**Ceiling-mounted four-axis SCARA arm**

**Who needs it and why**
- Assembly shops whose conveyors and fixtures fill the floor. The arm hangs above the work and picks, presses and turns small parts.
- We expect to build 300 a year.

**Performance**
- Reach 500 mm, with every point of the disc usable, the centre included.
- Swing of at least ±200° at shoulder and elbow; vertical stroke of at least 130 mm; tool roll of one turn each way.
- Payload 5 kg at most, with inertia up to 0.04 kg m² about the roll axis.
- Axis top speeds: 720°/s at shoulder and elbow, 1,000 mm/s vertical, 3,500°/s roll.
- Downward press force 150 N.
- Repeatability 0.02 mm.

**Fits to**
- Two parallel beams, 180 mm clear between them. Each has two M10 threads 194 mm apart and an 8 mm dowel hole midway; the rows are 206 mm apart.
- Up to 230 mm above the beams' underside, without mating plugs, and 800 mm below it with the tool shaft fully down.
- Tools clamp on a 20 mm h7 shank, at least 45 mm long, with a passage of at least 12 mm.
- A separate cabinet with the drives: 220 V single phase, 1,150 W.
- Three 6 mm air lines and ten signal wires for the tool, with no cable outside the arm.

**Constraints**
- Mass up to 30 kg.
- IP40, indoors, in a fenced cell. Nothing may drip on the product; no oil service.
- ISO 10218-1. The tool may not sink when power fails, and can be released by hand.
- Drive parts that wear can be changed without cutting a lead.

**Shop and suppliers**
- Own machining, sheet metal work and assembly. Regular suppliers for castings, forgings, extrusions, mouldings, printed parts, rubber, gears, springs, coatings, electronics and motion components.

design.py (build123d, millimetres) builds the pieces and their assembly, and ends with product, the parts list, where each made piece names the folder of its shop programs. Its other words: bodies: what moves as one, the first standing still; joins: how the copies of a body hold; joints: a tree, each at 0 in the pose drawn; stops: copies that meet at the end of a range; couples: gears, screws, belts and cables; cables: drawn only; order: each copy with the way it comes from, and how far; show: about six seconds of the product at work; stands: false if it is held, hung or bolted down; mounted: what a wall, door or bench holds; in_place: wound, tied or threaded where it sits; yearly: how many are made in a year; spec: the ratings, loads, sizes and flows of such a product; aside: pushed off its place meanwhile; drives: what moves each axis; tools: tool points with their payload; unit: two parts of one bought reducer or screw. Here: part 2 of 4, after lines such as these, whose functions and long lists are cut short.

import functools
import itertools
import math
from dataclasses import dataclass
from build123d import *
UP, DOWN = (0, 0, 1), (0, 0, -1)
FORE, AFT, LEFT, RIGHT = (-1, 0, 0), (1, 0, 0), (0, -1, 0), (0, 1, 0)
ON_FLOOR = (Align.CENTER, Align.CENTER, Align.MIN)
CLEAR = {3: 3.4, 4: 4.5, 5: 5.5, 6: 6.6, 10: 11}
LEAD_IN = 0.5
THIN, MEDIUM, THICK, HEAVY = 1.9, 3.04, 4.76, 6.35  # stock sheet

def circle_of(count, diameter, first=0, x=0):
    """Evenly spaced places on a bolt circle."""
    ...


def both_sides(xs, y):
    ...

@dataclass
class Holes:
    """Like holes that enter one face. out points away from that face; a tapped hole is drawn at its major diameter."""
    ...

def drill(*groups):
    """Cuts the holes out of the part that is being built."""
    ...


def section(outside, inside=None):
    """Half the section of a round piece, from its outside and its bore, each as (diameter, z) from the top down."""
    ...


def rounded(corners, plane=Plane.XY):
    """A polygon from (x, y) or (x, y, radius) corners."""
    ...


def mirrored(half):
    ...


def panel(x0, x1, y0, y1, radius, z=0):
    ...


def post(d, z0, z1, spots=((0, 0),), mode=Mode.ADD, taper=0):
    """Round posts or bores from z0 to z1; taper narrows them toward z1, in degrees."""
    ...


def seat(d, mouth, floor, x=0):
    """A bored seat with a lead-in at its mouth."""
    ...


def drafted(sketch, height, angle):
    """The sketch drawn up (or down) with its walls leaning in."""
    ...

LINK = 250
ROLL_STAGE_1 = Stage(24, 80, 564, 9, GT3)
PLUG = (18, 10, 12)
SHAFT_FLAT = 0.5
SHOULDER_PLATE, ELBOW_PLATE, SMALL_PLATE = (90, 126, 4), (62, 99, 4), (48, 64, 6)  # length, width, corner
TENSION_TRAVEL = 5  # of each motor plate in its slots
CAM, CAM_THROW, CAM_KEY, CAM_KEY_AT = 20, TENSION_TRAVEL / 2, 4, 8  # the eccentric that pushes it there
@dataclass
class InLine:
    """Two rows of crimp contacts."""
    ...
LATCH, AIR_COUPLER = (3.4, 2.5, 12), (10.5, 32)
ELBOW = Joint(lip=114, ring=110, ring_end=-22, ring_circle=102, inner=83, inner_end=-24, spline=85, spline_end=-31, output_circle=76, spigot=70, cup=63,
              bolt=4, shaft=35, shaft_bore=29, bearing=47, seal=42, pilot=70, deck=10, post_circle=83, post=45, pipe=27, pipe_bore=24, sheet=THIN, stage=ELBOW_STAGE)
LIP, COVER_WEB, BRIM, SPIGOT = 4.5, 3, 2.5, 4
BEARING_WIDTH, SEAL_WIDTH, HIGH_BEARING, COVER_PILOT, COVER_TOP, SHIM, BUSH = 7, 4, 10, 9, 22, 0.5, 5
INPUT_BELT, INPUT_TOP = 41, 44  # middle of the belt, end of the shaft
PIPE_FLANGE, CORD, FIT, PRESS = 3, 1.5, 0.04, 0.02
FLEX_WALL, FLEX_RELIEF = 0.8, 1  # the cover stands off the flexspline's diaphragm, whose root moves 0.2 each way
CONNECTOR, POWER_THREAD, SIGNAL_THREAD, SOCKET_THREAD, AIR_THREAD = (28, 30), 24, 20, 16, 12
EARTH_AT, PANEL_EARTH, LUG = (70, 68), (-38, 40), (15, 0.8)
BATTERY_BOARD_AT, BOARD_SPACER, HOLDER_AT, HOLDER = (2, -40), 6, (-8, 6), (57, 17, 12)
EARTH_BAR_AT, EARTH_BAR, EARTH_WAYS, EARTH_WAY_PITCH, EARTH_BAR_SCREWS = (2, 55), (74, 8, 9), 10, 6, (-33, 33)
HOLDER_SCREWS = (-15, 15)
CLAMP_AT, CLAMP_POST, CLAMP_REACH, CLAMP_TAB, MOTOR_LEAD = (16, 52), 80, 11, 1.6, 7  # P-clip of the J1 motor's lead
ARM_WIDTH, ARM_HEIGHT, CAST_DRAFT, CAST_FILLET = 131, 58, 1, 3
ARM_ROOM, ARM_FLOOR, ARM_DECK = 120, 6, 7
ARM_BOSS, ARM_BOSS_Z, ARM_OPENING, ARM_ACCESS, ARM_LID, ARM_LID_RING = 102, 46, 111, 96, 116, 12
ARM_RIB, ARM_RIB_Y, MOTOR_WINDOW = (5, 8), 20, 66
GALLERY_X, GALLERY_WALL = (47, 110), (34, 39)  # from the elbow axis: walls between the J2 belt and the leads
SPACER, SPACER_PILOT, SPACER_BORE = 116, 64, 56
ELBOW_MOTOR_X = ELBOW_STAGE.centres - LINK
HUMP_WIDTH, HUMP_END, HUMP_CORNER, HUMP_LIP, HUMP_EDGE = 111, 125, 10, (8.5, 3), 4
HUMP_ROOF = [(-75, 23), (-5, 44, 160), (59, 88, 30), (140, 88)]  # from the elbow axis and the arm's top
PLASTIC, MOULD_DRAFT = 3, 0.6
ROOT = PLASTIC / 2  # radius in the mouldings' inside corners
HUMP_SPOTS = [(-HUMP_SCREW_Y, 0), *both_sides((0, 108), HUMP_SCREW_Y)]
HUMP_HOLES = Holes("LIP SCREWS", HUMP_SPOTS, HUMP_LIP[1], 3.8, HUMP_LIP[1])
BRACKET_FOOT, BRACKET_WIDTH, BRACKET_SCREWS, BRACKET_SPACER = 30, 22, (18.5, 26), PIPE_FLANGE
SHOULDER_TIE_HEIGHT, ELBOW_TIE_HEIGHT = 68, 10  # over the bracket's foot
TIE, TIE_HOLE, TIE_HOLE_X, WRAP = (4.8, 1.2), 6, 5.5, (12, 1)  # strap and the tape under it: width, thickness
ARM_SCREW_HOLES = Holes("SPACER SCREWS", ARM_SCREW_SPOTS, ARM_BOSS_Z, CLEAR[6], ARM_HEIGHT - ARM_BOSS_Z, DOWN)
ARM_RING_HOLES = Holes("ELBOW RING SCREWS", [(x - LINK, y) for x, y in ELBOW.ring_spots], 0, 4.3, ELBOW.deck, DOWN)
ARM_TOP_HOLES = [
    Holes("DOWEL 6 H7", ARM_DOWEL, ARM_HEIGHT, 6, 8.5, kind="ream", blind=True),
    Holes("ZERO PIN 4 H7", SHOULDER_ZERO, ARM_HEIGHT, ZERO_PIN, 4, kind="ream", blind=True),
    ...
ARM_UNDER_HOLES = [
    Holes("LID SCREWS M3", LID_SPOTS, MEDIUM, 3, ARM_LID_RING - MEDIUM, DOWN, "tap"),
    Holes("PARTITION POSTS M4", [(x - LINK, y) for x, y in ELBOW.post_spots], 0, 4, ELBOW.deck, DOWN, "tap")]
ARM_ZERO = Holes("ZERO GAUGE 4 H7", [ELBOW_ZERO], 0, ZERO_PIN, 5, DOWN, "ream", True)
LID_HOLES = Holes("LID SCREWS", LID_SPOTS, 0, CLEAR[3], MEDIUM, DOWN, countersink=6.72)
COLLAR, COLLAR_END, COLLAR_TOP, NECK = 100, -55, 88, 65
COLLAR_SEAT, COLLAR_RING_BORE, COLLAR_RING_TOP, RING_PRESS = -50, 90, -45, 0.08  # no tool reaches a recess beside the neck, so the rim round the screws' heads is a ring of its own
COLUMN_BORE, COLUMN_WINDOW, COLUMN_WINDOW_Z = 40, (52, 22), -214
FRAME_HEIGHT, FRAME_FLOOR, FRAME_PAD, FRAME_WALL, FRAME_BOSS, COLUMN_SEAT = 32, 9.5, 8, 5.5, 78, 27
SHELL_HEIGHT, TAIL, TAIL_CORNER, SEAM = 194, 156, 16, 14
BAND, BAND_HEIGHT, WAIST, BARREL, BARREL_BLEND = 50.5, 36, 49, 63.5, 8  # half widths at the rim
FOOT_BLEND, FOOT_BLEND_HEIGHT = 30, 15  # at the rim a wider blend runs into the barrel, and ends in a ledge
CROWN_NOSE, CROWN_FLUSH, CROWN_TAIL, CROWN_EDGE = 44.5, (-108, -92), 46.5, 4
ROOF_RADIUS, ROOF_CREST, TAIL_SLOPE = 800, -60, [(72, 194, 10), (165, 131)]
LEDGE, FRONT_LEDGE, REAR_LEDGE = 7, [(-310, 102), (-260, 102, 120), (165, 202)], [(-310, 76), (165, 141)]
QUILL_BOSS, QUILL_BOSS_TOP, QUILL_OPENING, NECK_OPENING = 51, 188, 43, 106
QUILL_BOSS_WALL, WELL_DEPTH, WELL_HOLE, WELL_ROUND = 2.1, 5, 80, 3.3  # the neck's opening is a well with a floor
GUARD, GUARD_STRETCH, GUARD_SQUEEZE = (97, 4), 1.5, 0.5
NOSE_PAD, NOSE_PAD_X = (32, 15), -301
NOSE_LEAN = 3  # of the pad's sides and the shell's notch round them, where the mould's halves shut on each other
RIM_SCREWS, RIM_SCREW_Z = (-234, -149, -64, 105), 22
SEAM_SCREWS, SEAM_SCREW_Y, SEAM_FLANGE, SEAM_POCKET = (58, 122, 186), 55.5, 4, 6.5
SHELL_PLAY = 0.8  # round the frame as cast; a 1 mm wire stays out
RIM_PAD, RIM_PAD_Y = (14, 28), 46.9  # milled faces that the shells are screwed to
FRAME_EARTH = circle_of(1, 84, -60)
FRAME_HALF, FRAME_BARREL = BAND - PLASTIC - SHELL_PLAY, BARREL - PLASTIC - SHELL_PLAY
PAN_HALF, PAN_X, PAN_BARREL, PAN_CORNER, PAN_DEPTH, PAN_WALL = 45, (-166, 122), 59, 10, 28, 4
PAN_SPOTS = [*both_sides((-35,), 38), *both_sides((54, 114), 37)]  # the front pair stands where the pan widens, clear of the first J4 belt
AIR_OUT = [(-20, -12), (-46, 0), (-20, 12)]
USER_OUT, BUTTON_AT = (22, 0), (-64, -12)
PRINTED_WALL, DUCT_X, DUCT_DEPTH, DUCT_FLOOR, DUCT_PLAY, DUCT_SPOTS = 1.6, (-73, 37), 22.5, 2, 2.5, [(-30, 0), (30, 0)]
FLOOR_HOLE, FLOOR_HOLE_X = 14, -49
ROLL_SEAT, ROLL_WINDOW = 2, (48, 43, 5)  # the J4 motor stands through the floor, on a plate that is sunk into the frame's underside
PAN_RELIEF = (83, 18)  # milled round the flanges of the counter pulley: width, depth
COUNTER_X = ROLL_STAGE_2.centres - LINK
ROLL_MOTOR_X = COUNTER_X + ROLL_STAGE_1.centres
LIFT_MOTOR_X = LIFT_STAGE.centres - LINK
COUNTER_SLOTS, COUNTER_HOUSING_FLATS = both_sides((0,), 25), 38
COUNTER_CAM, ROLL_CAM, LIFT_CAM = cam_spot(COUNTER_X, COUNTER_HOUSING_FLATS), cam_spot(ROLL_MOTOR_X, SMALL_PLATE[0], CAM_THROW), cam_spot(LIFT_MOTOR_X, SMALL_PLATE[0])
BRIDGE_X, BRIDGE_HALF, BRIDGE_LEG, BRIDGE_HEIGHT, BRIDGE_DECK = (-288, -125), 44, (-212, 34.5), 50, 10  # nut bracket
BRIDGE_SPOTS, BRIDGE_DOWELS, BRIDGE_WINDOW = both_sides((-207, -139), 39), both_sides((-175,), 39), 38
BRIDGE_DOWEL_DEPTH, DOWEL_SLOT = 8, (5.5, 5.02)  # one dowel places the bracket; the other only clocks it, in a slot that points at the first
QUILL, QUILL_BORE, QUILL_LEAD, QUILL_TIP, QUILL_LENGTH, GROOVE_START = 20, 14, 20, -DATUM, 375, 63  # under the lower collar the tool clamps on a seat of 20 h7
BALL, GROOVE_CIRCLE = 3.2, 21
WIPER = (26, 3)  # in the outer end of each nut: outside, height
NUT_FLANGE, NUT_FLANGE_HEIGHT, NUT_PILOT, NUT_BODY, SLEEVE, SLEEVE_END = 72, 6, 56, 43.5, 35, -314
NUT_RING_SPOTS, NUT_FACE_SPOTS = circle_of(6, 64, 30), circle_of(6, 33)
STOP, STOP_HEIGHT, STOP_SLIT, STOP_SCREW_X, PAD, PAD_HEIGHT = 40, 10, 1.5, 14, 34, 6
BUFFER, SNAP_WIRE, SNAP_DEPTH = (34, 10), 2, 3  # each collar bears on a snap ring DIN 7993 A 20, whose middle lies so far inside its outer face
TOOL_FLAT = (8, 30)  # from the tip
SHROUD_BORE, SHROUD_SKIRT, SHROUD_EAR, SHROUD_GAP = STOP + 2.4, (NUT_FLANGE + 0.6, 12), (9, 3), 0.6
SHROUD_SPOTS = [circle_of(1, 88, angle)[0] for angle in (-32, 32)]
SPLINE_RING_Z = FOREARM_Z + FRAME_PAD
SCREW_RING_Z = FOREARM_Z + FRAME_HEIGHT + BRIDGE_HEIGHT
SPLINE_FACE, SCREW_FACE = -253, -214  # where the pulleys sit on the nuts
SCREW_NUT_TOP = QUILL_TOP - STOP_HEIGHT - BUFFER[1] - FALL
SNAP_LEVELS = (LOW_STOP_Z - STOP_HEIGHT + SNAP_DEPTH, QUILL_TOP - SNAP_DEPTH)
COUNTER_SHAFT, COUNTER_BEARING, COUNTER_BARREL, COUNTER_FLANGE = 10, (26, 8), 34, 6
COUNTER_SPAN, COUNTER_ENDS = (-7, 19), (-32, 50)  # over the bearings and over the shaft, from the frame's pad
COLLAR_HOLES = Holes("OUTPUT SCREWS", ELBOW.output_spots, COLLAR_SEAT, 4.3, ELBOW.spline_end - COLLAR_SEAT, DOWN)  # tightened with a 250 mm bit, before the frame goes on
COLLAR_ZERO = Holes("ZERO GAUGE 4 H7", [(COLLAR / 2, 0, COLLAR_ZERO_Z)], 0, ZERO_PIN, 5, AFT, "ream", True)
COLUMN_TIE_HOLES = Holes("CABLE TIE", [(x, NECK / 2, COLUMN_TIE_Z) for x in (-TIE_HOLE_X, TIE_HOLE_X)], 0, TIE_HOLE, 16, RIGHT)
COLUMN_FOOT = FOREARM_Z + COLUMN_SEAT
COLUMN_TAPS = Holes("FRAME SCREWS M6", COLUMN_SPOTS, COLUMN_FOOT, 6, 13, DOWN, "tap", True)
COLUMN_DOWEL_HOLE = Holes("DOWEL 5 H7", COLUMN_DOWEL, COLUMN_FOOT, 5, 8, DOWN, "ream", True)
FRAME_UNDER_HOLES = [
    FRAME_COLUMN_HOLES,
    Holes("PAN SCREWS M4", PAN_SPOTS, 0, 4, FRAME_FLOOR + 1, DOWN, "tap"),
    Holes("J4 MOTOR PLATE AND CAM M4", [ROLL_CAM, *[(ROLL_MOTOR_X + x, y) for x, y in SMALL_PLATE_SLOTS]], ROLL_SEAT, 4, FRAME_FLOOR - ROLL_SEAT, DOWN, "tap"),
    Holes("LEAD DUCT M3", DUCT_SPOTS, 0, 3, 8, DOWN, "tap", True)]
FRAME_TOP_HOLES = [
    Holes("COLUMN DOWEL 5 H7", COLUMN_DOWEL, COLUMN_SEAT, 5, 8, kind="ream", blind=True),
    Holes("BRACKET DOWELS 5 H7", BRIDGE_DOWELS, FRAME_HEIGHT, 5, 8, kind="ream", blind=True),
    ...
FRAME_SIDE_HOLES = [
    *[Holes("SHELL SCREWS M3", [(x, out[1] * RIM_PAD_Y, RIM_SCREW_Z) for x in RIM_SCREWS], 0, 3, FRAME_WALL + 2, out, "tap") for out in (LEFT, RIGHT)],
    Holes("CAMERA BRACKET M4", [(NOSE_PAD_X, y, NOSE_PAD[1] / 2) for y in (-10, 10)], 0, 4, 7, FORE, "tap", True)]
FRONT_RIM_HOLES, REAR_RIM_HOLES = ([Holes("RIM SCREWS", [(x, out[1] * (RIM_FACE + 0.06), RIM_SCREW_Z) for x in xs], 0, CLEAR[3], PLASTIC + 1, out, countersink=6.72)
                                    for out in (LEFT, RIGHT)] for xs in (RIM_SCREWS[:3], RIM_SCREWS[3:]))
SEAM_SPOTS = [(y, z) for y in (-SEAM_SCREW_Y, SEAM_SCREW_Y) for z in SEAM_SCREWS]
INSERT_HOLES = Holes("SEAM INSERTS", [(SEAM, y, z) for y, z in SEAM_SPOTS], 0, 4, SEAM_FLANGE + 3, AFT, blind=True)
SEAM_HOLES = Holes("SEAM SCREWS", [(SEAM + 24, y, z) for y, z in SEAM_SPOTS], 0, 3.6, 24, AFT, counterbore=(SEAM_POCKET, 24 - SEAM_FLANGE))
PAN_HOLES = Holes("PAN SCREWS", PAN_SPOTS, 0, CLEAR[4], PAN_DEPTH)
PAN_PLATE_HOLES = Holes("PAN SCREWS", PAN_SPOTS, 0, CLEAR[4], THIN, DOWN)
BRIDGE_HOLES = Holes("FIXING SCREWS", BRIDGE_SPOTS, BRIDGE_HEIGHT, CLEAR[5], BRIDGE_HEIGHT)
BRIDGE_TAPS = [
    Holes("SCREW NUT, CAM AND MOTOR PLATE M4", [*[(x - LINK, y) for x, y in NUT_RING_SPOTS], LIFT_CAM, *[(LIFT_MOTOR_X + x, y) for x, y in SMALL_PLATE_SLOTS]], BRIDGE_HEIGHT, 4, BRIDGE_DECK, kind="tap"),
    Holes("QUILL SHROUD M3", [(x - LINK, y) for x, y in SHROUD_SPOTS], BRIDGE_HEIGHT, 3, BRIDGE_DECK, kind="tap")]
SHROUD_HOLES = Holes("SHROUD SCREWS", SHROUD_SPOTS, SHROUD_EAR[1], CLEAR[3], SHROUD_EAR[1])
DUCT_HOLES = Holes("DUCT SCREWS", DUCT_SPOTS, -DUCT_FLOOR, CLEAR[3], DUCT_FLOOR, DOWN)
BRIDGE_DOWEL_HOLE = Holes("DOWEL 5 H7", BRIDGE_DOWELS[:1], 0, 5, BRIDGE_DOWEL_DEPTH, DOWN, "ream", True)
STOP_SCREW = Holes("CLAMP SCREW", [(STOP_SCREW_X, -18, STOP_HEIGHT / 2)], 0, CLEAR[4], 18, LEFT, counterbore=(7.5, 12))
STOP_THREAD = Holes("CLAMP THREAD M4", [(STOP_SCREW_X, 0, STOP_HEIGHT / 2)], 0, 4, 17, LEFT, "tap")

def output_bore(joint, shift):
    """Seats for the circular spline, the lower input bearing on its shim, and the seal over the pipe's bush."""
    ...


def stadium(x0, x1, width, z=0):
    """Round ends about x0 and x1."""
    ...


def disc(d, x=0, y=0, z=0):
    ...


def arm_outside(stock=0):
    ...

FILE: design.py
def arm_room(stock=0):
    """The cored hollow, round the pads, bosses and ribs."""
    with BuildPart() as part:
        extrude(stadium(-LINK, 0, ARM_ROOM, ARM_FLOOR), ARM_HEIGHT - ARM_DECK - ARM_FLOOR)
        fillet(part.edges().filter_by(Plane.XY), CAST_FILLET)
        post(ARM_WIDTH, 0, ELBOW.deck, [(-LINK, 0)], Mode.SUBTRACT)
        post(ARM_OPENING, 0, ELBOW.deck + stock, [(-LINK, 0)], Mode.SUBTRACT)
        post(ARM_WIDTH, 0, ARM_LID_RING, mode=Mode.SUBTRACT)
        post(ARM_BOSS, ARM_HEIGHT, ARM_BOSS_Z, mode=Mode.SUBTRACT)
        post(ARM_ACCESS - 2, ARM_HEIGHT, ARM_BOSS_Z - stock, mode=Mode.SUBTRACT)
        post(10, ARM_HEIGHT, ARM_HEIGHT - 14, [(x - LINK, y) for x, y in HUMP_SPOTS], Mode.SUBTRACT)
        with Locations(*[(-LINK / 2, y, ARM_FLOOR) for y in (-ARM_RIB_Y, ARM_RIB_Y)]):
            Box(LINK - ARM_ROOM + 2, *ARM_RIB, align=ON_FLOOR, mode=Mode.SUBTRACT)
        for side in (-1, 1):
            extrude(panel(GALLERY_X[0] - LINK, GALLERY_X[1] - LINK, *sorted(side * y for y in GALLERY_WALL), 2), ARM_HEIGHT, mode=Mode.SUBTRACT)
    return part.part


def make_first_arm():
    with BuildPart() as part:
        add(arm_outside())
        add(arm_room(), mode=Mode.SUBTRACT)
        post(ARM_OPENING, ELBOW.deck, ARM_HEIGHT, [(-LINK, 0)], Mode.SUBTRACT)
        extrude(stadium(-LINK, ELBOW_MOTOR_X, MOTOR_WINDOW, ARM_HEIGHT - ARM_DECK), ARM_DECK, mode=Mode.SUBTRACT)
        seat(ELBOW.pilot, 0, ELBOW.deck, -LINK)
        seat(SPACER_PILOT, ARM_HEIGHT, ARM_HEIGHT - SPIGOT - 0.5)
        post(SPACER_BORE, ARM_BOSS_Z, ARM_HEIGHT, mode=Mode.SUBTRACT)
        post(ARM_ACCESS, 0, ARM_LID_RING, mode=Mode.SUBTRACT)
        post(ARM_LID + 0.6, 0, MEDIUM, mode=Mode.SUBTRACT)
        drill(ARM_SCREW_HOLES, ARM_RING_HOLES, ARM_ZERO, *ARM_TOP_HOLES, *ARM_UNDER_HOLES)
    return part.part


def make_arm_lid():
    """Flush, since the quill passes close under it"""
    with BuildPart() as part:
        post(ARM_LID, 0, MEDIUM)
        drill(LID_HOLES)
    return part.part


def keyhole(nose_x, half, end, corner, z=0):
    """Round about nose_x, straight back to a square end."""
    with BuildSketch(Plane.XY.offset(z)) as sketch:
        with BuildLine():
            ThreePointArc((nose_x, half), (nose_x - half, 0), (nose_x, -half))
            FilletPolyline((nose_x, -half), (end, -half), (end, half), (nose_x, half), radius=corner)
        make_face()
    return sketch.sketch


def under(line, inset=0):
    """All that lies under a line in the XZ plane, or by inset inside it."""
    normals = [Vector(a[1] - b[1], b[0] - a[0]).normalized() for a, b in zip(line, line[1:])]
    corners = []
    for (x, z, *radius), before, after in zip(line, [normals[0], *normals], [*normals, normals[-1]]):
        shift = (before + after) / (1 + before.dot(after)) * inset
        corners.append((x - shift.X, z - shift.Y, *[r + math.copysign(inset, before.cross(after).Z) for r in radius]))
    with BuildPart() as part:
        extrude(rounded([*corners, (corners[-1][0], -10), (corners[0][0], -10)], Plane.XZ), 100, both=True)
    return part.part


def top_edges(part):
    """The edges between the faces that look up and the walls."""
    tops = [f for f in part.faces() if f.normal_at().Z > 0.3]
    walls = {e for f in part.faces() if f not in tops for e in f.edges()}
    return [e for f in tops for e in f.edges() if e in walls]


def level_face(part, z):
    """The largest flat face at this height."""
    return part.faces().filter_by(Plane.XY).filter_by_position(Axis.Z, z - 0.01, z + 0.01).sort_by(SortBy.AREA)[-1]


@functools.cache
def hump_body(inset=0):
    with BuildPart() as part:
        add(drafted(keyhole(0, HUMP_WIDTH / 2 - inset, HUMP_END - inset, HUMP_CORNER - inset), 100, MOULD_DRAFT))
        add(under(HUMP_ROOF, inset), mode=Mode.INTERSECT)
        fillet(top_edges(part.part), HUMP_EDGE - inset)
    return part.part


def hump_lip():
    return keyhole(0, HUMP_WIDTH / 2 + HUMP_LIP[0], HUMP_END + HUMP_LIP[0], 6)


def hump_outside():
    with BuildPart() as part:
        add(hump_body())
        add(drafted(hump_lip(), HUMP_LIP[1], CAST_DRAFT))
        fillet(level_face(part, HUMP_LIP[1]).inner_wires()[0].edges(), ROOT)
    return part.part


def hump_room():
    """The hollow and what lies under the lip; the wall keeps its thickness round the foot."""
    with BuildPart() as part:
        add(hump_body(PLASTIC))
        extrude(hump_lip(), PLASTIC, dir=DOWN)
        fillet(level_face(part, 0).inner_wires()[0].edges(), ROOT + PLASTIC)
    return part.part


def make_hump():
    with BuildPart() as part:
        add(hump_outside())
        add(hump_room(), mode=Mode.SUBTRACT)
        drill(HUMP_HOLES)
    return part.part


def make_harness_bracket(height):
    """Bent strip: a cable tie runs through the two holes in its head."""
    with BuildPart() as part:
        extrude(rounded([(0, -THIN, 2 * THIN), (BRACKET_FOOT, -THIN), (BRACKET_FOOT, 0), (THIN, 0, THIN), (THIN, THIN + 1), (0, THIN + 1)], Plane.YZ), BRACKET_WIDTH / 2, both=True)
        leg = mirrored([(THIN, BRACKET_WIDTH / 2), (height + TIE_HOLE, BRACKET_WIDTH / 2, 3)])
        extrude(rounded([(y, z, *r) for z, y, *r in leg], Plane.XZ), -THIN)
        drill(Holes("TIE", [(x, 0, height) for x in (-TIE_HOLE_X, TIE_HOLE_X)], 0, TIE_HOLE, THIN, LEFT),
              Holes("SCREWS", [(0, y) for y in BRACKET_SCREWS], 0, CLEAR[3], THIN))
    return part.part


def make_shoulder_bracket():
    return make_harness_bracket(SHOULDER_TIE_HEIGHT)


def make_elbow_bracket():
    return make_harness_bracket(ELBOW_TIE_HEIGHT)


# ================================================================ forearm
COLUMN_PROFILE = ([(COLLAR_TOP, ELBOW.spline_end), (COLLAR, ELBOW.spline_end - 3), (COLLAR, COLLAR_RING_TOP), (COLLAR_RING_BORE + RING_PRESS, COLLAR_RING_TOP),
                   (COLLAR_RING_BORE + RING_PRESS, COLLAR_SEAT, LEAD_IN), (NECK - FIT, COLLAR_SEAT), (NECK - FIT, COLUMN_FOOT, LEAD_IN)],
                  [*output_bore(ELBOW, 0), (COLUMN_BORE, ELBOW.bush), (COLUMN_BORE, COLUMN_FOOT, LEAD_IN)])


def make_column():
    with BuildPart() as part:
        revolve(section(*COLUMN_PROFILE))
        with BuildSketch(Plane.YZ):
            with Locations((0, COLUMN_WINDOW_Z)):
                SlotOverall(*COLUMN_WINDOW, rotation=90)
        extrude(amount=NECK, both=True, mode=Mode.SUBTRACT)
        drill(COLLAR_HOLES, COLLAR_ZERO, COLUMN_TIE_HOLES, COLUMN_TAPS, COLUMN_DOWEL_HOLE)
    return part.part


COLLAR_RING = ([(COLLAR, COLLAR_RING_TOP), (COLLAR, COLLAR_END, 1)], [(COLLAR_RING_BORE, COLLAR_RING_TOP, LEAD_IN), (COLLAR_RING_BORE, COLLAR_END, LEAD_IN)])


def make_collar_ring():
    with BuildPart() as part:
        revolve(section(*COLLAR_RING))
    return part.part


def make_neck_guard():
    """Stretched on the column, it lies against the floor of the shells' well and closes its hole"""
    with BuildPart() as part:
        post(GUARD[0], 0, GUARD[1])
        post(NECK - GUARD_STRETCH, 0, GUARD[1], mode=Mode.SUBTRACT)
    return part.part


def barrelled(outline, barrel, blend, z=0):
    """An outline with the round swelling about the elbow axis blended into its sides."""
    with BuildSketch(Plane.XY.offset(z)) as sketch:
        add(outline)
        Circle(barrel)
        fillet([v for v in sketch.vertices() if abs(math.hypot(v.X, v.Y) - barrel) < 0.01], blend)
    return sketch.sketch


def frame_outline(inset=0, z=0):
    return barrelled(keyhole(-LINK, FRAME_HALF - inset, TAIL - BAND + FRAME_HALF - inset, TAIL_CORNER - PLASTIC - min(inset, 5)), FRAME_BARREL - inset, 3 + inset, z)


def frame_seats():
    """Faces that are sunk in the floor for the spline nut, the countershaft and its cam"""
    slide = TENSION_TRAVEL / 2
    return [stadium(-LINK, -LINK + 1, NUT_FLANGE + 2, FRAME_PAD), stadium(COUNTER_X - slide, COUNTER_X + slide, 63, FRAME_PAD), disc(CAM + 2 * CAM_THROW, *COUNTER_CAM, FRAME_PAD)]


def about_roll_motor(length, width, corner):
    return panel(ROLL_MOTOR_X - length / 2, ROLL_MOTOR_X + length / 2, -width / 2, width / 2, corner)


def roll_seats():
    """Faces that are sunk in the underside for the J4 motor's plate and its cam"""
    length, width, corner = SMALL_PLATE
    return [about_roll_motor(length + TENSION_TRAVEL + 1, width + 1, corner), disc(CAM + 2 * CAM_THROW + 1, *ROLL_CAM)]


def nose_block(front, play=0, stock=0):
    """The frame's nose pad, or with play the shell's notch round it."""
    half, height = NOSE_PAD[0] / 2 + play + stock * math.tan(math.radians(NOSE_LEAN)), NOSE_PAD[1] + play + stock
    with BuildPart() as part:
        extrude(rounded(mirrored([(front, half), (-LINK, half)]), Plane.XY.offset(-stock)), height)
        draft(part.faces().filter_by(Plane.XZ), Plane.XY.offset(-stock), NOSE_LEAN)
        draft(part.faces().sort_by(Axis.X)[0], Plane.XY.offset(-stock), CAST_DRAFT)
        fillet(part.faces().sort_by(Axis.X)[0].edges().group_by(Axis.Z)[1], 2)
    return part.part


def frame_casting(stock=0):
    """An open tray with bosses; stock is left under it, on its rim and on its pads."""
    lean = stock * math.tan(math.radians(CAST_DRAFT))
    top = FRAME_HEIGHT + stock
    with BuildPart() as part:
        add(drafted(frame_outline(-lean, -stock), top + stock, CAST_DRAFT))
        add(nose_block(NOSE_PAD_X - lean, stock=stock))
        for x in RIM_SCREWS:
            add(drafted(panel(x - RIM_PAD[0] / 2 - lean, x + RIM_PAD[0] / 2 + lean, -BAND + 1, BAND - 1, 1, -stock), RIM_PAD[1] + stock, CAST_DRAFT))
        add(drafted(frame_outline(FRAME_WALL - 2 * lean, top), FRAME_FLOOR - top, 2 * CAST_DRAFT), mode=Mode.SUBTRACT)
        fillet(part.faces().filter_by(Plane.XY).sort_by(Axis.Z)[1].edges(), CAST_FILLET)
        post(FRAME_BOSS + 2, FRAME_FLOOR, top, taper=2)
        post(COLUMN_BORE - 5, top, -stock, mode=Mode.SUBTRACT, taper=2)
        post(14, FRAME_FLOOR, top, [*BRIDGE_SPOTS, *BRIDGE_DOWELS], taper=2)
        post(16, FRAME_FLOOR / 2, top, FRAME_EARTH, taper=2)
    return part.part


def make_frame():
    with BuildPart() as part:
        add(frame_casting())
        for face in frame_seats():
            extrude(face, FRAME_FLOOR + CAST_FILLET - FRAME_PAD, mode=Mode.SUBTRACT)
        with Locations(*both_sides(RIM_SCREWS, RIM_PAD_Y + 2)):
            Box(RIM_PAD[0] + 2, 4, RIM_PAD[1], align=ON_FLOOR, mode=Mode.SUBTRACT)
        seat(NECK, FRAME_HEIGHT, COLUMN_SEAT)
        post(COLUMN_BORE, 0, COLUMN_SEAT, mode=Mode.SUBTRACT)
        seat(NUT_PILOT + 0.02, FRAME_PAD, 0, -LINK)
        extrude(stadium(COUNTER_X - TENSION_TRAVEL / 2, COUNTER_X + TENSION_TRAVEL / 2, COUNTER_BARREL + 0.2), FRAME_PAD, mode=Mode.SUBTRACT)
        for face in roll_seats():
            extrude(face, ROLL_SEAT, mode=Mode.SUBTRACT)
        extrude(about_roll_motor(*ROLL_WINDOW), FRAME_FLOOR, mode=Mode.SUBTRACT)
        drill(*FRAME_UNDER_HOLES, *FRAME_TOP_HOLES, *FRAME_SIDE_HOLES)
    return part.part


def crown_outline(inset):
    """The upper storey: narrow at the nose, flush with the waist half way, and again narrower toward the tail."""
    nose, waist, tail, end = CROWN_NOSE - inset, WAIST - inset, CROWN_TAIL - inset, TAIL - BAND + CROWN_TAIL - inset
    reach = CROWN_FLUSH[0] + LINK
    lean = math.atan2(waist, reach) - math.asin(nose / math.hypot(reach, waist))
    start = (-LINK - nose * math.sin(lean), nose * math.cos(lean))
    corners = mirrored([start, (CROWN_FLUSH[0], waist, 200), (CROWN_FLUSH[1], waist, 200), (-20, tail, 200), (end, tail, TAIL_CORNER - 2 - inset)])
    with BuildSketch() as sketch:
        with BuildLine():
            Polyline(*[c[:2] for c in corners[::-1]])
            ThreePointArc(start, (-LINK - nose, 0), corners[-1])
        make_face()
        for x, y, radius in corners[1:-1]:
            fillet(sketch.vertices().sort_by_distance((x, y, 0))[0], radius)
    return barrelled(sketch.sketch, BARREL - inset, BARREL_BLEND + inset)


def waist(inset=0):
    return drafted(keyhole(-LINK, WAIST - inset, TAIL - BAND + WAIST - inset, TAIL_CORNER - 1 - inset), SHELL_HEIGHT + 20, MOULD_DRAFT)


def ledge(line, inset=0, wider=0):
    """The middle storey, which ends in a slope under this line; inside, the foot of the slope is rounded."""
    with BuildPart() as part:
        add(waist(inset - wider))
        add(under([(x, z - inset * 0.4, *r) for x, z, *r in line]), mode=Mode.INTERSECT)
        chamfer(top_edges(part.part), LEDGE + wider)
        if inset:
            fillet(top_edges(part.part), PLASTIC)
    return part.part.solid()


def nose_storeys(crown, flush):
    """Waist and crown ahead of where they are flush. The ledge is drawn wide and then trimmed, so that the radius in its crease runs out with it."""
    with BuildPart() as part:
        add(ledge(FRONT_LEDGE, wider=PLASTIC).split(flush, Keep.BOTTOM))
        add(crown.split(flush, Keep.BOTTOM))
        fillet(part.edges(Select.NEW), ROOT)
        add(waist(), mode=Mode.INTERSECT)
    return part.part


@functools.cache
def shell_body(inset=0):
    """Outside of the two forearm shells, or with inset their inside: band, waist and crown, one over the other."""
    with BuildPart() as crown:
        add(drafted(crown_outline(inset), SHELL_HEIGHT + 5, MOULD_DRAFT))
        fall = math.radians(20)
        bend = ROOF_CREST - ROOF_RADIUS * math.tan(fall / 2)
        add(under([(bend - 200, SHELL_HEIGHT - 200 * math.tan(fall)), (bend, SHELL_HEIGHT, ROOF_RADIUS), *TAIL_SLOPE], inset), mode=Mode.INTERSECT)
        fillet(top_edges(crown.part), CROWN_EDGE - inset)
    flush = Plane.YZ.offset(sum(CROWN_FLUSH) / 2)
    with BuildPart() as part:
        add(drafted(keyhole(-LINK, BAND - inset, TAIL - inset, TAIL_CORNER - inset), BAND_HEIGHT + 1 - inset / 2, CAST_DRAFT))
        chamfer(top_edges(part.part), 2)
        if inset:
            fillet(top_edges(part.part), ROOT)
        add(ledge(FRONT_LEDGE, inset).split(flush, Keep.BOTTOM) if inset else nose_storeys(crown.part, flush))
        add(ledge(REAR_LEDGE, inset).split(flush, Keep.TOP))
        add(crown.part if inset else crown.part.split(flush, Keep.TOP))
        if not inset:
            sunk = 0.3
            add(drafted(barrelled(keyhole(-BARREL, BAND - sunk, 2 * BARREL, TAIL_CORNER), BARREL - sunk, FOOT_BLEND), FOOT_BLEND_HEIGHT, CAST_DRAFT))
            behind_barrel = part.edges().filter_by_position(Axis.X, SEAM, BARREL).filter_by_position(Axis.Z, BAND_HEIGHT, SHELL_HEIGHT / 2)
            fillet(behind_barrel.filter_by(lambda e: e.bounding_box().size.Z > BAND_HEIGHT), ROOT)
        post(QUILL_BOSS + 0.5 - 2 * min(inset, QUILL_BOSS_WALL), QUILL_BOSS_TOP - 45, QUILL_BOSS_TOP - inset, [(-LINK, 0)], taper=MOULD_DRAFT)
        roof = part.faces().filter_by(GeomType.CYLINDER).sort_by(SortBy.AREA)[-1]
        fillet(roof.inner_wires()[0].edges(), ROOT + min(inset, QUILL_BOSS_WALL))
        floor = SHELL_HEIGHT - WELL_DEPTH
        post(NECK_OPENING + 1.5 * inset, SHELL_HEIGHT + 1, floor - inset, mode=Mode.SUBTRACT, taper=2)
        fillet(level_face(part, floor - inset).edges(), WELL_ROUND if inset else ROOT)
        if inset:
            fillet(level_face(part, SHELL_HEIGHT - inset).inner_wires()[0].edges(), ROOT)
            fillet(level_face(part, QUILL_BOSS_TOP - inset).edges(), QUILL_BOSS_WALL / 2)
            post(QUILL_OPENING, QUILL_BOSS_TOP - inset, QUILL_BOSS_TOP + inset, [(-LINK, 0)], taper=CAST_DRAFT)
            post(WELL_HOLE, floor - inset, floor + inset, taper=CAST_DRAFT)
    return part.part


def seam_flanges():
    """Ribs down the inside of the front shell's seam, which take the inserts"""
    with BuildPart() as part:
        for side in (-1, 1):
            add(drafted(panel(SEAM - SEAM_FLANGE - 1.5, SEAM + 6, side * 49.5, side * 70, 1.5, SHELL_HEIGHT), SEAM_SCREWS[0] - 7 - SHELL_HEIGHT, 0.5))
    return part.part


def seam_bosses():
    """Cups behind the screw pockets of the rear shell; a web joins the top ones to the well"""
    with BuildPart() as part:
        with Locations(*[Plane((SEAM, y, z), z_dir=AFT) for y, z in SEAM_SPOTS]):
            Cone(SEAM_POCKET / 2 + 2.3, SEAM_POCKET / 2 + 2.8, 28, align=ON_FLOOR)
        with Locations(*[(SEAM, y, SEAM_SCREWS[-1]) for y in (-SEAM_SCREW_Y, SEAM_SCREW_Y)]):
            Box(28, SEAM_POCKET + 5.6, SHELL_HEIGHT - SEAM_SCREWS[-1], align=(Align.MIN, Align.CENTER, Align.MIN))
    return part.part


@functools.cache
def shell_room(front):
    with BuildPart() as part:
        add(shell_body(PLASTIC))
        add(seam_flanges() if front else seam_bosses(), mode=Mode.SUBTRACT)
        if front:
            upright = part.edges().filter_by(lambda e: 0 < e.center().X < SEAM and e.bounding_box().size.Z > SHELL_HEIGHT / 2)
            fillet(upright.group_by(lambda e: abs(e.center().Y))[-1], ROOT / 2)  # the roots of the seam's ribs
            add(nose_block(NOSE_PAD_X - 10, SHELL_PLAY))
    return part.part


def make_shell(front):
    with BuildPart() as part:
        add(shell_body())
        split(bisect_by=Plane.YZ.offset(SEAM), keep=Keep.BOTTOM if front else Keep.TOP)
        add(shell_room(front), mode=Mode.SUBTRACT)
        drill(*([*FRONT_RIM_HOLES, INSERT_HOLES] if front else [*REAR_RIM_HOLES, SEAM_HOLES]))
    return part.part


def make_front_shell():
    return make_shell(True)


def make_rear_shell():
    return make_shell(False)


def pan_outline(inset=0, z=0):
    return barrelled(keyhole(PAN_X[0] + PAN_HALF, PAN_HALF - inset, PAN_X[1] - inset, PAN_CORNER - inset), PAN_BARREL - inset, BARREL_BLEND + inset, z)


def pan_casting(stock=0):
    """The wall round the first J4 belt, hanging from z = 0."""
    lean = stock * math.tan(math.radians(CAST_DRAFT))
    with BuildPart() as part:
        add(drafted(pan_outline(-lean, stock), -PAN_DEPTH - 2 * stock, CAST_DRAFT))
        add(drafted(pan_outline(PAN_WALL - lean, -PAN_DEPTH - stock), PAN_DEPTH + 2 * stock, CAST_DRAFT), mode=Mode.SUBTRACT)
        post(12 + 2 * lean, stock, -PAN_DEPTH - stock, PAN_SPOTS, taper=CAST_DRAFT)
    return part.part


def pan_relief():
    return stadium(PAN_X[0] + PAN_HALF, COUNTER_X + 2 * TENSION_TRAVEL, PAN_RELIEF[0])


def make_pan():
    with BuildPart() as part:
        add(pan_casting())
        extrude(pan_relief(), PAN_RELIEF[1], dir=DOWN, mode=Mode.SUBTRACT)
        drill(PAN_HOLES)
    return part.part


def make_pan_plate():
    with BuildPart() as part:
        extrude(pan_outline(0.5), THIN)
        for thread, spots in ((SOCKET_THREAD, (USER_OUT,)), (AIR_THREAD, (*AIR_OUT, BUTTON_AT))):
            post(thread + 0.4, 0, THIN, spots, Mode.SUBTRACT)
        drill(PAN_PLATE_HOLES)
    return part.part

def duct_outline(inset=0):
    """Follows the teeth of the first J4 belt."""
    stage = ROLL_STAGE_1
    teeth = lambda x: (stage.tip(stage.driven) / 2 - stage.tooth.height - (x - COUNTER_X) * math.sin(stage.lean)) / math.cos(stage.lean)
    return rounded(mirrored([(x, teeth(x) - DUCT_PLAY - inset, 6 - inset) for x in (DUCT_X[0] + inset, DUCT_X[1] - inset)]))


def make_lead_duct():
    """Hangs inside the loop of the first J4 belt, and walls in the tubes and leads that go down to the pan"""
    with BuildPart() as part:
        extrude(duct_outline(), DUCT_DEPTH, dir=DOWN)
        post(COLUMN_BORE + 4, 0, -DUCT_FLOOR)
        extrude(Pos(Z=-DUCT_FLOOR) * duct_outline(PRINTED_WALL), DUCT_DEPTH, dir=DOWN, mode=Mode.SUBTRACT)
        extrude(duct_outline(PRINTED_WALL) & disc(COLUMN_BORE), DUCT_FLOOR, dir=DOWN, mode=Mode.SUBTRACT)
        post(FLOOR_HOLE, 0, -DUCT_FLOOR, [(FLOOR_HOLE_X, 0)], Mode.SUBTRACT)
        drill(DUCT_HOLES)
    return part.part


def make_quill_shroud():
    """Stands over the screw nut and ends just under the roof of the shell's boss, so that nothing that enters there reaches the belts"""
    (skirt, high), top = SHROUD_SKIRT, QUILL_BOSS_TOP - PLASTIC - SHROUD_GAP - FRAME_HEIGHT - BRIDGE_HEIGHT
    neck, wall = high + (skirt - SHROUD_BORE) / 2, 2 * PRINTED_WALL
    with BuildPart() as part:
        post(SHROUD_EAR[0] + 4, 0, SHROUD_EAR[1], [(x * 0.9, y * 0.9) for x, y in SHROUD_SPOTS])
        post(SHROUD_EAR[0], 0, SHROUD_EAR[1], SHROUD_SPOTS)
        post(skirt, 0, SHROUD_EAR[1], mode=Mode.SUBTRACT)
        revolve(section([(SHROUD_BORE + wall, top, LEAD_IN), (SHROUD_BORE + wall, neck + 1), (skirt + wall, high + 1), (skirt + wall, 0)],
                        [(SHROUD_BORE, top), (SHROUD_BORE, neck), (skirt, high), (skirt, 0)]))
        drill(SHROUD_HOLES)
    return part.part


BRIDGE_OUTLINE = mirrored([(BRIDGE_X[1], BRIDGE_HALF, 4), (BRIDGE_LEG[0] - 6, BRIDGE_HALF, 10), (BRIDGE_X[0], 36, 33)])


def dowel_slot():
    with BuildSketch() as sketch:
        with Locations(BRIDGE_DOWELS[1]):
            SlotOverall(*DOWEL_SLOT, rotation=90)
    return sketch.sketch


def make_nut_bracket():
    """A bridge over the J4 belt, for the screw nut and the J3 motor."""
    legs = BRIDGE_HEIGHT - BRIDGE_DECK
    with BuildPart() as part:
        extrude(rounded(BRIDGE_OUTLINE), BRIDGE_HEIGHT)
        with Locations((-LINK, 0)):
            Box(2 * LINK, 2 * BRIDGE_LEG[1], legs, align=ON_FLOOR, mode=Mode.SUBTRACT)
        with Locations((BRIDGE_LEG[0], 0)):
            Box(LINK, LINK, legs, align=(Align.MAX, Align.CENTER, Align.MIN), mode=Mode.SUBTRACT)
        seat(NUT_PILOT + 0.02, BRIDGE_HEIGHT, legs, -LINK)
        extrude(stadium(LIFT_MOTOR_X - TENSION_TRAVEL / 2, LIFT_MOTOR_X + TENSION_TRAVEL / 2, BRIDGE_WINDOW, legs), BRIDGE_DECK, mode=Mode.SUBTRACT)
        extrude(dowel_slot(), BRIDGE_DOWEL_DEPTH, mode=Mode.SUBTRACT)
        drill(BRIDGE_HOLES, *BRIDGE_TAPS, BRIDGE_DOWEL_HOLE)
    return part.part


COUNTER_SEATS = (COUNTER_SPAN[0] + COUNTER_BEARING[1], COUNTER_SPAN[1] - COUNTER_BEARING[1])
COUNTER_BORE = COUNTER_BEARING[0] - 0.01  # tolerance M7
COUNTER_HOUSING = ([(COUNTER_BARREL, COUNTER_SPAN[1], LEAD_IN), (COUNTER_BARREL, COUNTER_FLANGE), (62, COUNTER_FLANGE, LEAD_IN), (62, 0), (COUNTER_BARREL, 0), (COUNTER_BARREL, COUNTER_SPAN[0], LEAD_IN)],
                   [(COUNTER_BORE, COUNTER_SPAN[1], LEAD_IN), (COUNTER_BORE, COUNTER_SEATS[1]), (22, COUNTER_SEATS[1]), (22, COUNTER_SEATS[0]),
                    (COUNTER_BORE, COUNTER_SEATS[0]), (COUNTER_BORE, COUNTER_SPAN[0], LEAD_IN)])


def make_counter_housing():
    """Slides in the frame to tension the second J4 belt."""
    with BuildPart() as part:
        revolve(section(*COUNTER_HOUSING))
        Box(COUNTER_HOUSING_FLATS, 70, 70, mode=Mode.INTERSECT)
        with BuildSketch():
            with Locations(*COUNTER_SLOTS):
                SlotCenterToCenter(TENSION_TRAVEL, CLEAR[5])
        extrude(amount=COUNTER_FLANGE, mode=Mode.SUBTRACT)
    return part.part


JOURNAL, PULLEY_SEAT = COUNTER_SHAFT + 0.01, COUNTER_SHAFT - 0.02  # ground
COUNTERSHAFT = ([(PULLEY_SEAT, COUNTER_ENDS[1], LEAD_IN), (PULLEY_SEAT, COUNTER_SPAN[1] + 1), (JOURNAL, COUNTER_SPAN[1]), (JOURNAL, COUNTER_SEATS[1]), (13, COUNTER_SEATS[1]),
                 (13, COUNTER_SEATS[0]), (JOURNAL, COUNTER_SEATS[0]), (JOURNAL, COUNTER_SPAN[0]), (PULLEY_SEAT, COUNTER_SPAN[0] - 1), (PULLEY_SEAT, COUNTER_ENDS[0], LEAD_IN)], None)
COUNTER_FLATS = [(out, end) for out in (FORE, LEFT) for end in COUNTER_ENDS]
COUNTER_FLAT_LENGTH = 9


def flat(out, radius, z0, z1):
    """A flat for a set screw, on that side of a shaft."""
    with Locations(Plane((out[0] * (radius - SHAFT_FLAT), out[1] * (radius - SHAFT_FLAT), (z0 + z1) / 2), x_dir=UP, z_dir=out)):
        Box(abs(z1 - z0), 2 * radius, 2, align=ON_FLOOR, mode=Mode.SUBTRACT)


def make_countershaft():
    with BuildPart() as part:
        revolve(section(*COUNTERSHAFT))
        for out, end in COUNTER_FLATS:
            flat(out, COUNTER_SHAFT / 2, end, end - math.copysign(COUNTER_FLAT_LENGTH, end))
    return part.part


SNAP_RECESS, SNAP_FLOOR = QUILL + SNAP_WIRE + 0.1, STOP_HEIGHT - SNAP_DEPTH - SNAP_WIRE / 2  # a collar bears on its snap ring, and shuts it in its groove
STOP_PROFILE = ([(STOP, STOP_HEIGHT, LEAD_IN), (STOP, 0, LEAD_IN)],
                [(SNAP_RECESS, STOP_HEIGHT, 0.3), (SNAP_RECESS, SNAP_FLOOR), (QUILL + 0.02, SNAP_FLOOR), (QUILL + 0.02, 0, LEAD_IN)])


def make_stop_collar():
    with BuildPart() as part:
        revolve(section(*STOP_PROFILE))
        drill(STOP_SCREW, STOP_THREAD)
        Box(STOP, STOP_SLIT, STOP_HEIGHT, align=(Align.MIN, Align.CENTER, Align.MIN), mode=Mode.SUBTRACT)
    return part.part


def make_stop_pad():
    """Glued to the end of the spline nut's sleeve, it takes the lower collar"""
    with BuildPart() as part:
        post(PAD, 0, PAD_HEIGHT)
        post(QUILL + 1, 0, PAD_HEIGHT, mode=Mode.SUBTRACT)
    return part.part


def make_drop_buffer():
    """Glued to the screw nut, it takes the upper collar when the load falls"""
    with BuildPart() as part:
        post(BUFFER[0], 0, BUFFER[1])
        post(QUILL + 1, 0, BUFFER[1], mode=Mode.SUBTRACT)
    return part.part


# ================================================================ bought parts, to their catalogue sizes
def ring(bore, outside, z0, z1):
    with BuildPart() as part:
        post(outside, z0, z1)
        post(bore, z0, z1, mode=Mode.SUBTRACT)
    return part.part


def turned(outside, inside=None):
    with BuildPart() as part:
        revolve(section(outside, inside))
    return part.part


def hexagon(flats, z0, z1, mode=Mode.ADD):
    extrude(rounded(circle_of(6, flats / math.cos(math.pi / 6)), Plane.XY.offset(z0)), z1 - z0, mode=mode)


HEX_KEY = {3: 2.5, 4: 3, 5: 4, 6: 5}
CAP_HEAD = {3: 5.5, 4: 7, 5: 8.5, 6: 10}


@functools.cache
def make_screw(name):
    """ISO4762 cap, ISO7380 button, ISO10642 countersunk or ISO4026 set screw."""
    kind, size = name.split(" M")
    d, length = map(int, size.split("x"))
    head, top, key = {
        "ISO4762": ([(CAP_HEAD[d], d, 0.1 * d), (CAP_HEAD[d], 0), (d, 0)], d, HEX_KEY[d]),
        "ISO7380": ([(0.8 * d, 0.55 * d), (1.45 * d, 0.38 * d), (1.9 * d, 0.08 * d), (1.9 * d, 0), (d, 0)], 0.55 * d, HEX_KEY[d] - 0.5),
        "ISO10642": ([(2.24 * d, 0), (d, -0.62 * d)], 0, HEX_KEY[d] - 0.5),
        "ISO4026": ([(d, 0)], 0, d / 2)}[kind]
    with BuildPart() as part:
        revolve(section([*head, (d, -length, 0.12 * d)]))
        hexagon(key, top - 0.45 * d, top, Mode.SUBTRACT)
    return part.part


def make_dowel(d, length):
    return turned([(d, length, 0.1 * d), (d, 0, 0.1 * d)])


def make_post(thread, length, flats):
    """Hexagon standoff, with a stud below and a tapped hole above."""
    with BuildPart() as part:
        hexagon(flats, 0, length)
        post(thread, 0, -2 * thread)
        post(thread, length, length - min(10, length - 1.5), mode=Mode.SUBTRACT)
    return part.part


def make_nut():
    """ISO 4032 M4."""
    with BuildPart() as part:
        hexagon(7, 0, 3.2)
        post(4, 0, 3.2, mode=Mode.SUBTRACT)
    return part.part


def make_bearing_ring(bore, outside, width, inner):
    middle = bore + 0.32 * (outside - bore)
    return ring(bore, middle, 0, width) if inner else ring(middle + 0.1, outside, 0, width)


def make_seal(joint):
    return turned([(joint.seal, SEAL_WIDTH, 0.3), (joint.seal, 0, 0.3)], [(joint.shaft + 2, SEAL_WIDTH), (joint.shaft, SEAL_WIDTH / 2 + 0.5), (joint.shaft, SEAL_WIDTH / 2 - 0.5), (joint.shaft + 2, 0)])


def brim_o_ring(joint):
    return joint.ring_circle - 12


def spline_o_ring(joint):
    return joint.cup + 2


def make_o_ring(bore):
    with BuildPart() as part:
        Torus((bore + CORD) / 2, CORD / 2)
    return part.part


def o_ring_groove(bore, face, way):
    add(ring(bore - 0.5, bore + 2 * CORD + 0.5, *sorted((face, face + way * 1.2))), mode=Mode.SUBTRACT)


def race(joint, play):
    """Where the crossed rollers run, between the two rings."""
    middle, d = (joint.ring_end - COVER_WEB - BRIM) / 2, joint.inner + play
    return [(d, middle + 4), (d + 8, middle), (d, middle - 4)]


def make_flexspline(joint):
    top, end = -COVER_WEB, joint.spline_end - SPIGOT + 1
    with BuildPart() as part:
        revolve(section([(joint.ring, top), (joint.ring, top - BRIM), (joint.inner, top - BRIM), (joint.inner, top - FLEX_WALL), (joint.cup, top - FLEX_WALL), (joint.cup, end)],
                        [(joint.cup - 2 * FLEX_WALL, top), (joint.cup - 2 * FLEX_WALL, end)]))
        o_ring_groove(brim_o_ring(joint), top, -1)
        post(CLEAR[joint.bolt], top, top - BRIM, joint.ring_spots, Mode.SUBTRACT)
    return part.part


def outer_ring_taps(joint):
    return Holes("", joint.ring_spots, -COVER_WEB - BRIM, joint.bolt, 14, kind="tap")


def inner_ring_taps(joint):
    return Holes("", joint.output_spots, joint.inner_end, joint.bolt, 12, DOWN, "tap")


def make_outer_ring(joint):
    top = -COVER_WEB - BRIM
    with BuildPart() as part:
        revolve(section([(joint.ring, top), (joint.ring, joint.ring_end, LEAD_IN)], [(joint.inner + 0.1, top), *race(joint, 0.1), (joint.inner + 0.1, joint.ring_end)]))
        drill(outer_ring_taps(joint))
    return part.part


def make_inner_ring(joint):
    top = -COVER_WEB - BRIM - 2
    with BuildPart() as part:
        revolve(section([(joint.inner, top), *race(joint, 0), (joint.inner, joint.inner_end)], [(joint.cup + 3, top), (joint.cup + 3, joint.inner_end)]))
        drill(inner_ring_taps(joint))
    return part.part


def make_circular_spline(joint):
    end = joint.spline_end - SPIGOT
    with BuildPart() as part:
        revolve(section([(joint.spline, joint.inner_end, LEAD_IN), (joint.spline, joint.spline_end), (joint.spigot, joint.spline_end), (joint.spigot, end, 0.3)],
                        [(joint.cup + 0.4, joint.inner_end), (joint.cup + 0.4, end)]))
        o_ring_groove(spline_o_ring(joint), end, 1)
        post(CLEAR[joint.bolt], joint.inner_end, joint.spline_end, joint.output_spots, Mode.SUBTRACT)
    return part.part


def make_wave_generator(joint):
    """Cam and flexible bearing on their hollow shaft."""
    cam, low, shoulder = joint.cup - 1.8, joint.spline_end - SPIGOT + 1, joint.shaft + 3.5
    seat_z, end = joint.low_bearing + BEARING_WIDTH, joint.low_seal
    with BuildPart() as part:
        revolve(section([(joint.shaft, INPUT_TOP, LEAD_IN), (joint.shaft, HIGH_BEARING), (shoulder, HIGH_BEARING), (shoulder, low + 10), (cam, low + 10), (cam, low), (shoulder, low),
                         (shoulder, seat_z), (joint.shaft, seat_z), (joint.shaft, end + 0.5, LEAD_IN)], [(joint.shaft_bore, INPUT_TOP), (joint.shaft_bore, end + 0.5)]))
        for out in (FORE, LEFT):
            flat(out, joint.shaft / 2, COVER_TOP + 1, INPUT_TOP)
    return part.part


def motor_outline(motor, z):
    """The square frame with its corners cut away for the screws."""
    half, cut = motor.frame / 2, (motor.bolt_circle / 2 - CAP_HEAD[motor.bolt] / 2 - 0.5) * math.sqrt(2) - motor.frame / 2
    return rounded(mirrored([(half, cut), (cut, half), (-cut, half), (-half, cut)]), Plane.XY.offset(z))


def plug(motor, side, z):
    """A keyed plug on the motor's side."""
    with Locations((0, side * (motor.frame + PLUG[1]) / 2, z)):
        Box(*PLUG)


def stator_room(motor):
    return motor.frame - 8, motor.flange + 2, motor.housing - 6


def make_motor_housing(motor):
    with BuildPart() as part:
        extrude(panel(-motor.frame / 2, motor.frame / 2, -motor.frame / 2, motor.frame / 2, 3), motor.flange)
        extrude(motor_outline(motor, 0), motor.housing)
        post(motor.pilot, 0, -2.5)
        plug(motor, 1, motor.housing - 8)
        post(*stator_room(motor), mode=Mode.SUBTRACT)
        post(motor.shaft + 0.06, -2.5, motor.housing, mode=Mode.SUBTRACT)
        post(CLEAR[motor.bolt], 0, motor.flange, motor.spots, Mode.SUBTRACT)
    return part.part


def make_stator(motor):
    d, z0, z1 = stator_room(motor)
    return ring(motor.frame / 2 + 1, d, z0, z1)


def make_rotor(motor):
    _, z0, z1 = stator_room(motor)
    with BuildPart() as part:
        post(motor.shaft, -motor.shaft_length, motor.length - 8)
        post(motor.frame / 2, z0 + 0.05, z1 - 0.05)
        flat(FORE, motor.shaft / 2, -motor.shaft_length, -3)
        with Locations((motor.shaft / 2, 0, 2 - motor.shaft_length)):
            Box(motor.key - 1, motor.key, motor.shaft_length - 8, align=ON_FLOOR)
        drill(motor.end_tap)
    return part.part


def make_encoder(motor):
    with BuildPart() as part:
        extrude(motor_outline(motor, motor.length - motor.encoder), motor.encoder)
        chamfer(part.edges().group_by(Axis.Z)[-1], 1.5)
        plug(motor, -1, motor.length - 10)
        post(motor.shaft + 1, motor.length - motor.encoder, motor.length - 7, mode=Mode.SUBTRACT)
    return part.part


def make_brake(motor):
    with BuildPart() as part:
        extrude(motor_outline(motor, motor.housing), motor.brake)
        plug(motor, 1, motor.housing + 12)
        post(motor.shaft + 0.2, motor.housing, motor.housing + motor.brake, mode=Mode.SUBTRACT)
    return part.part


SPLINE_SPOTS = circle_of(3, GROOVE_CIRCLE, 30)


def make_quill():
    """Hollow shaft; its ball thread and three spline grooves run out at the top, where the nuts go on. The tool seat has a flat."""
    turn = Helix(QUILL_LEAD, QUILL_LEAD, GROOVE_CIRCLE / 2)
    groove = sweep(Plane(turn @ 0, z_dir=turn % 0) * Circle(BALL / 2), turn, is_frenet=True)
    with BuildPart() as part:
        revolve(section([(QUILL, QUILL_LENGTH, LEAD_IN), (QUILL, 0, LEAD_IN)], [(QUILL_BORE, QUILL_LENGTH), (QUILL_BORE, 0)]))
        with Locations(*[Location((0, 0, z), 100) for z in range(GROOVE_START + 4, QUILL_LENGTH, QUILL_LEAD)]):
            add(groove, mode=Mode.SUBTRACT)
        post(BALL - 0.8, GROOVE_START, QUILL_LENGTH, SPLINE_SPOTS, Mode.SUBTRACT)
        with Locations(*[(0, 0, z - QUILL_TIP) for z in SNAP_LEVELS]):
            Torus(QUILL / 2, SNAP_WIRE / 2 + 0.02, mode=Mode.SUBTRACT)
        flat(AFT, QUILL / 2, *TOOL_FLAT)
    return part.part


def make_snap_ring():
    with BuildPart() as part:
        with BuildSketch(Plane.XZ):
            with Locations((QUILL / 2, 0)):
                Circle(SNAP_WIRE / 2)
        revolve(revolution_arc=340)
    return part.part


def nut_race(play):
    return [(NUT_BODY + play, 3), (NUT_BODY + play + 4, 1), (NUT_BODY + play, -1)]


def make_nut_ring():
    """Outer ring of a nut's angular-contact bearing; z = 0 is the face of its flange."""
    with BuildPart() as part:
        revolve(section([(NUT_PILOT - 1, 12), (NUT_PILOT - 1, NUT_FLANGE_HEIGHT), (NUT_FLANGE, NUT_FLANGE_HEIGHT), (NUT_FLANGE, 0), (NUT_PILOT, 0), (NUT_PILOT, -7.5, LEAD_IN)],
                        [(NUT_BODY + 0.1, 12), *nut_race(0.1), (NUT_BODY + 0.1, -7.5)]))
        drill(NUT_RING_HOLES)
    return part.part


NUT_RING_HOLES = Holes("", NUT_RING_SPOTS, NUT_FLANGE_HEIGHT, CLEAR[4], NUT_FLANGE_HEIGHT)
SCREW_NUT_TAPS = Holes("", NUT_FACE_SPOTS, SCREW_FACE - SCREW_RING_Z, 4, 10, DOWN, "tap")
SPLINE_NUT_TAPS = Holes("", NUT_FACE_SPOTS, SPLINE_FACE - SPLINE_RING_Z, 4, 10, UP, "tap")


def make_screw_nut():
    top, end = SCREW_NUT_TOP - SCREW_RING_Z, SCREW_FACE - SCREW_RING_Z
    with BuildPart() as part:
        revolve(section([(39, top, LEAD_IN), (39, 14), (NUT_BODY, 14), *nut_race(0), (NUT_BODY, end)], [(QUILL + 0.06, top), (QUILL + 0.06, end)]))
        post(WIPER[0], top, top - WIPER[1], mode=Mode.SUBTRACT)
        drill(SCREW_NUT_TAPS)
    return part.part


def make_spline_nut():
    """Its lower end is the sleeve under the nose."""
    top, end = SPLINE_FACE - SPLINE_RING_Z, SLEEVE_END - SPLINE_RING_Z
    with BuildPart() as part:
        revolve(section([(NUT_BODY, top), *nut_race(0), (NUT_BODY, -7.5), (SLEEVE, -7.5), (SLEEVE, end, LEAD_IN)], [(QUILL + 0.06, top), (QUILL + 0.06, end)]))
        post(BALL - 0.9, end + 4, top - 2, SPLINE_SPOTS)
        post(WIPER[0], end, end + WIPER[1], mode=Mode.SUBTRACT)
        drill(SPLINE_NUT_TAPS)
    return part.part


def make_nut_wiper():
    """Keeps a 1 mm wire out of the quill's grooves; the lip and tongues that fill them are not drawn."""
    return ring(QUILL + 0.06, WIPER[0], 0, WIPER[1])


def make_connector(thread):
    """Round panel plug with its coupling ring."""
    d, high = CONNECTOR
    return turned([(d, high, 2), (d, 12), (d - 2, 12), (d - 2, 4), (d, 4), (d, 0), (thread, 0), (thread, -12)],
                  [(d - 8, high), (d - 8, high - 12), (0, high - 12), (0, -12)])


def make_user_socket():
    return turned([(SOCKET_THREAD, 4), (SOCKET_THREAD, 2), (SOCKET_THREAD + 4, 2), (SOCKET_THREAD + 4, 0), (SOCKET_THREAD, 0), (SOCKET_THREAD, -8)],
                  [(SOCKET_THREAD - 4, 4), (SOCKET_THREAD - 4, -3), (0, -3), (0, -8)])


def make_air_union():
    """Bulkhead union, push-in for 6 mm tube at both ends."""
    with BuildPart() as part:
        revolve(section([(11, 14), (11, 12.5), (9, 12.5), (9, 11.5), (12.5, 11.5), (12.5, 0), (AIR_THREAD, 0), (AIR_THREAD, -12)], [(6, 14), (6, -12)]))
        hexagon(14, 0, 4)
    return part.part


def make_air_elbow():
    """Bulkhead elbow, push-in for 6 mm tube; it hangs from z = 0 and points forward."""
    drop, reach = 14, 16
    with BuildPart() as part:
        post(AIR_THREAD, 0, 7)
        hexagon(14, -3, 0)
        post(9.5, -3, -drop)
        with Locations((0, 0, -drop)):
            Sphere(4.7)
        with Locations(Plane((0, 0, -drop), z_dir=FORE)):
            Cylinder(4.4, reach, align=ON_FLOOR)
            with Locations((0, 0, 7)):
                Cylinder(5.2, reach - 8, align=ON_FLOOR)
            Cylinder(3, reach, align=ON_FLOOR, mode=Mode.SUBTRACT)
        post(6.1, 7, -drop, mode=Mode.SUBTRACT)
    return part.part


def make_air_coupler():
    """Straight union, push-in for 6 mm tube at both ends."""
    d, length = AIR_COUPLER
    return turned([(d - 2, length), (d - 2, length - 2), (d, length - 2), (d, 2), (d - 2, 2), (d - 2, 0)], [(6, length), (6, 0)])


@functools.cache
def make_in_line(poles, pitch, length):
    """Plug and socket, mated: the latch bridges their seam, and the leads enter the two ends."""
    width, depth = InLine(poles, pitch, length).size
    with BuildPart() as part:
        Box(width - 1, depth - 1, length, align=ON_FLOOR)
        with Locations((0, 0, 0), (0, 0, length / 2 + 0.2)):
            Box(width, depth, length / 2 - 0.2, align=ON_FLOOR)
        with Locations((0, (depth + LATCH[1]) / 2, length / 2)):
            Box(*LATCH)
    return part.part


def make_button():
    return turned([(9, 3), (9, 1.5), (AIR_THREAD + 3, 1.5), (AIR_THREAD + 3, 0), (AIR_THREAD, 0), (AIR_THREAD, -10)])


def make_locknut(thread, flats):
    with BuildPart() as part:
        hexagon(flats, -3, 0)
        post(thread, -3, 0, mode=Mode.SUBTRACT)
    return part.part


CELL, CELL_Z = (14.3, 50.3), 11
HOLDER_HOLES = Holes("", [(x, 0) for x in HOLDER_SCREWS], 2, CLEAR[3], 2)


def make_cell_holder():
    with BuildPart() as part:
        Box(HOLDER[0], HOLDER[1], HOLDER[2] + 3, align=ON_FLOOR)
        with Locations(Plane((0, 0, CELL_Z), z_dir=AFT)):
            Cylinder(CELL[0] / 2, CELL[1], mode=Mode.SUBTRACT)
        with Locations((0, 0, 2)):
            Box(CELL[1], 8, HOLDER[2] + 3, align=ON_FLOOR, mode=Mode.SUBTRACT)
        with Locations((0, 0, CELL_Z + 2)):
            Box(CELL[1], CELL[0] - 0.5, HOLDER[2], align=ON_FLOOR, mode=Mode.SUBTRACT)
        drill(HOLDER_HOLES)
    return part.part


def make_cell():
    return turned([(5.1, CELL[1]), (5.1, CELL[1] - 1.2), (CELL[0], CELL[1] - 1.2, 0.4), (CELL[0], 0, 0.4)])


def make_earth_lug():
    with BuildPart() as part:
        post(8, 0, LUG[1])
        with Locations((-LUG[0] / 2, 0, 0)):
            Box(LUG[0], 3.5, LUG[1], align=ON_FLOOR)
        with Locations((3 - LUG[0], 0, 0)):
            Box(6, 3.5, 3.5, align=ON_FLOOR)
        post(4.3, 0, LUG[1], mode=Mode.SUBTRACT)
    return part.part


EARTH_WAY_SPOTS = [((k - (EARTH_WAYS - 1) / 2) * EARTH_WAY_PITCH, 0) for k in range(EARTH_WAYS)]
EARTH_BAR_HOLES = Holes("", [(x, 0) for x in EARTH_BAR_SCREWS], EARTH_BAR[2], CLEAR[3], EARTH_BAR[2])


def make_earth_bar():
    """Each wire has a way and a clamp screw of its own."""
    with BuildPart() as part:
        Box(*EARTH_BAR, align=ON_FLOOR)
        drill(EARTH_BAR_HOLES, Holes("", EARTH_WAY_SPOTS, EARTH_BAR[2], 3.2, EARTH_BAR[2] - 2),
              Holes("", [(x, -EARTH_BAR[1] / 2, EARTH_BAR[2] / 2) for x, _ in EARTH_WAY_SPOTS], 0, 2, 1, LEFT))
    return part.part


def make_lead_clamp():
    with BuildPart() as part:
        with Locations((0, -2)):
            Box(9, 13, CLAMP_TAB, align=ON_FLOOR)
        with Locations(Plane((0, -CLAMP_REACH, CLAMP_TAB / 2), z_dir=AFT)):
            Cylinder(MOTOR_LEAD / 2 + 1, 9)
            Cylinder(MOTOR_LEAD / 2, 9, mode=Mode.SUBTRACT)
        post(4.3, 0, CLAMP_TAB, mode=Mode.SUBTRACT)
    return part.part
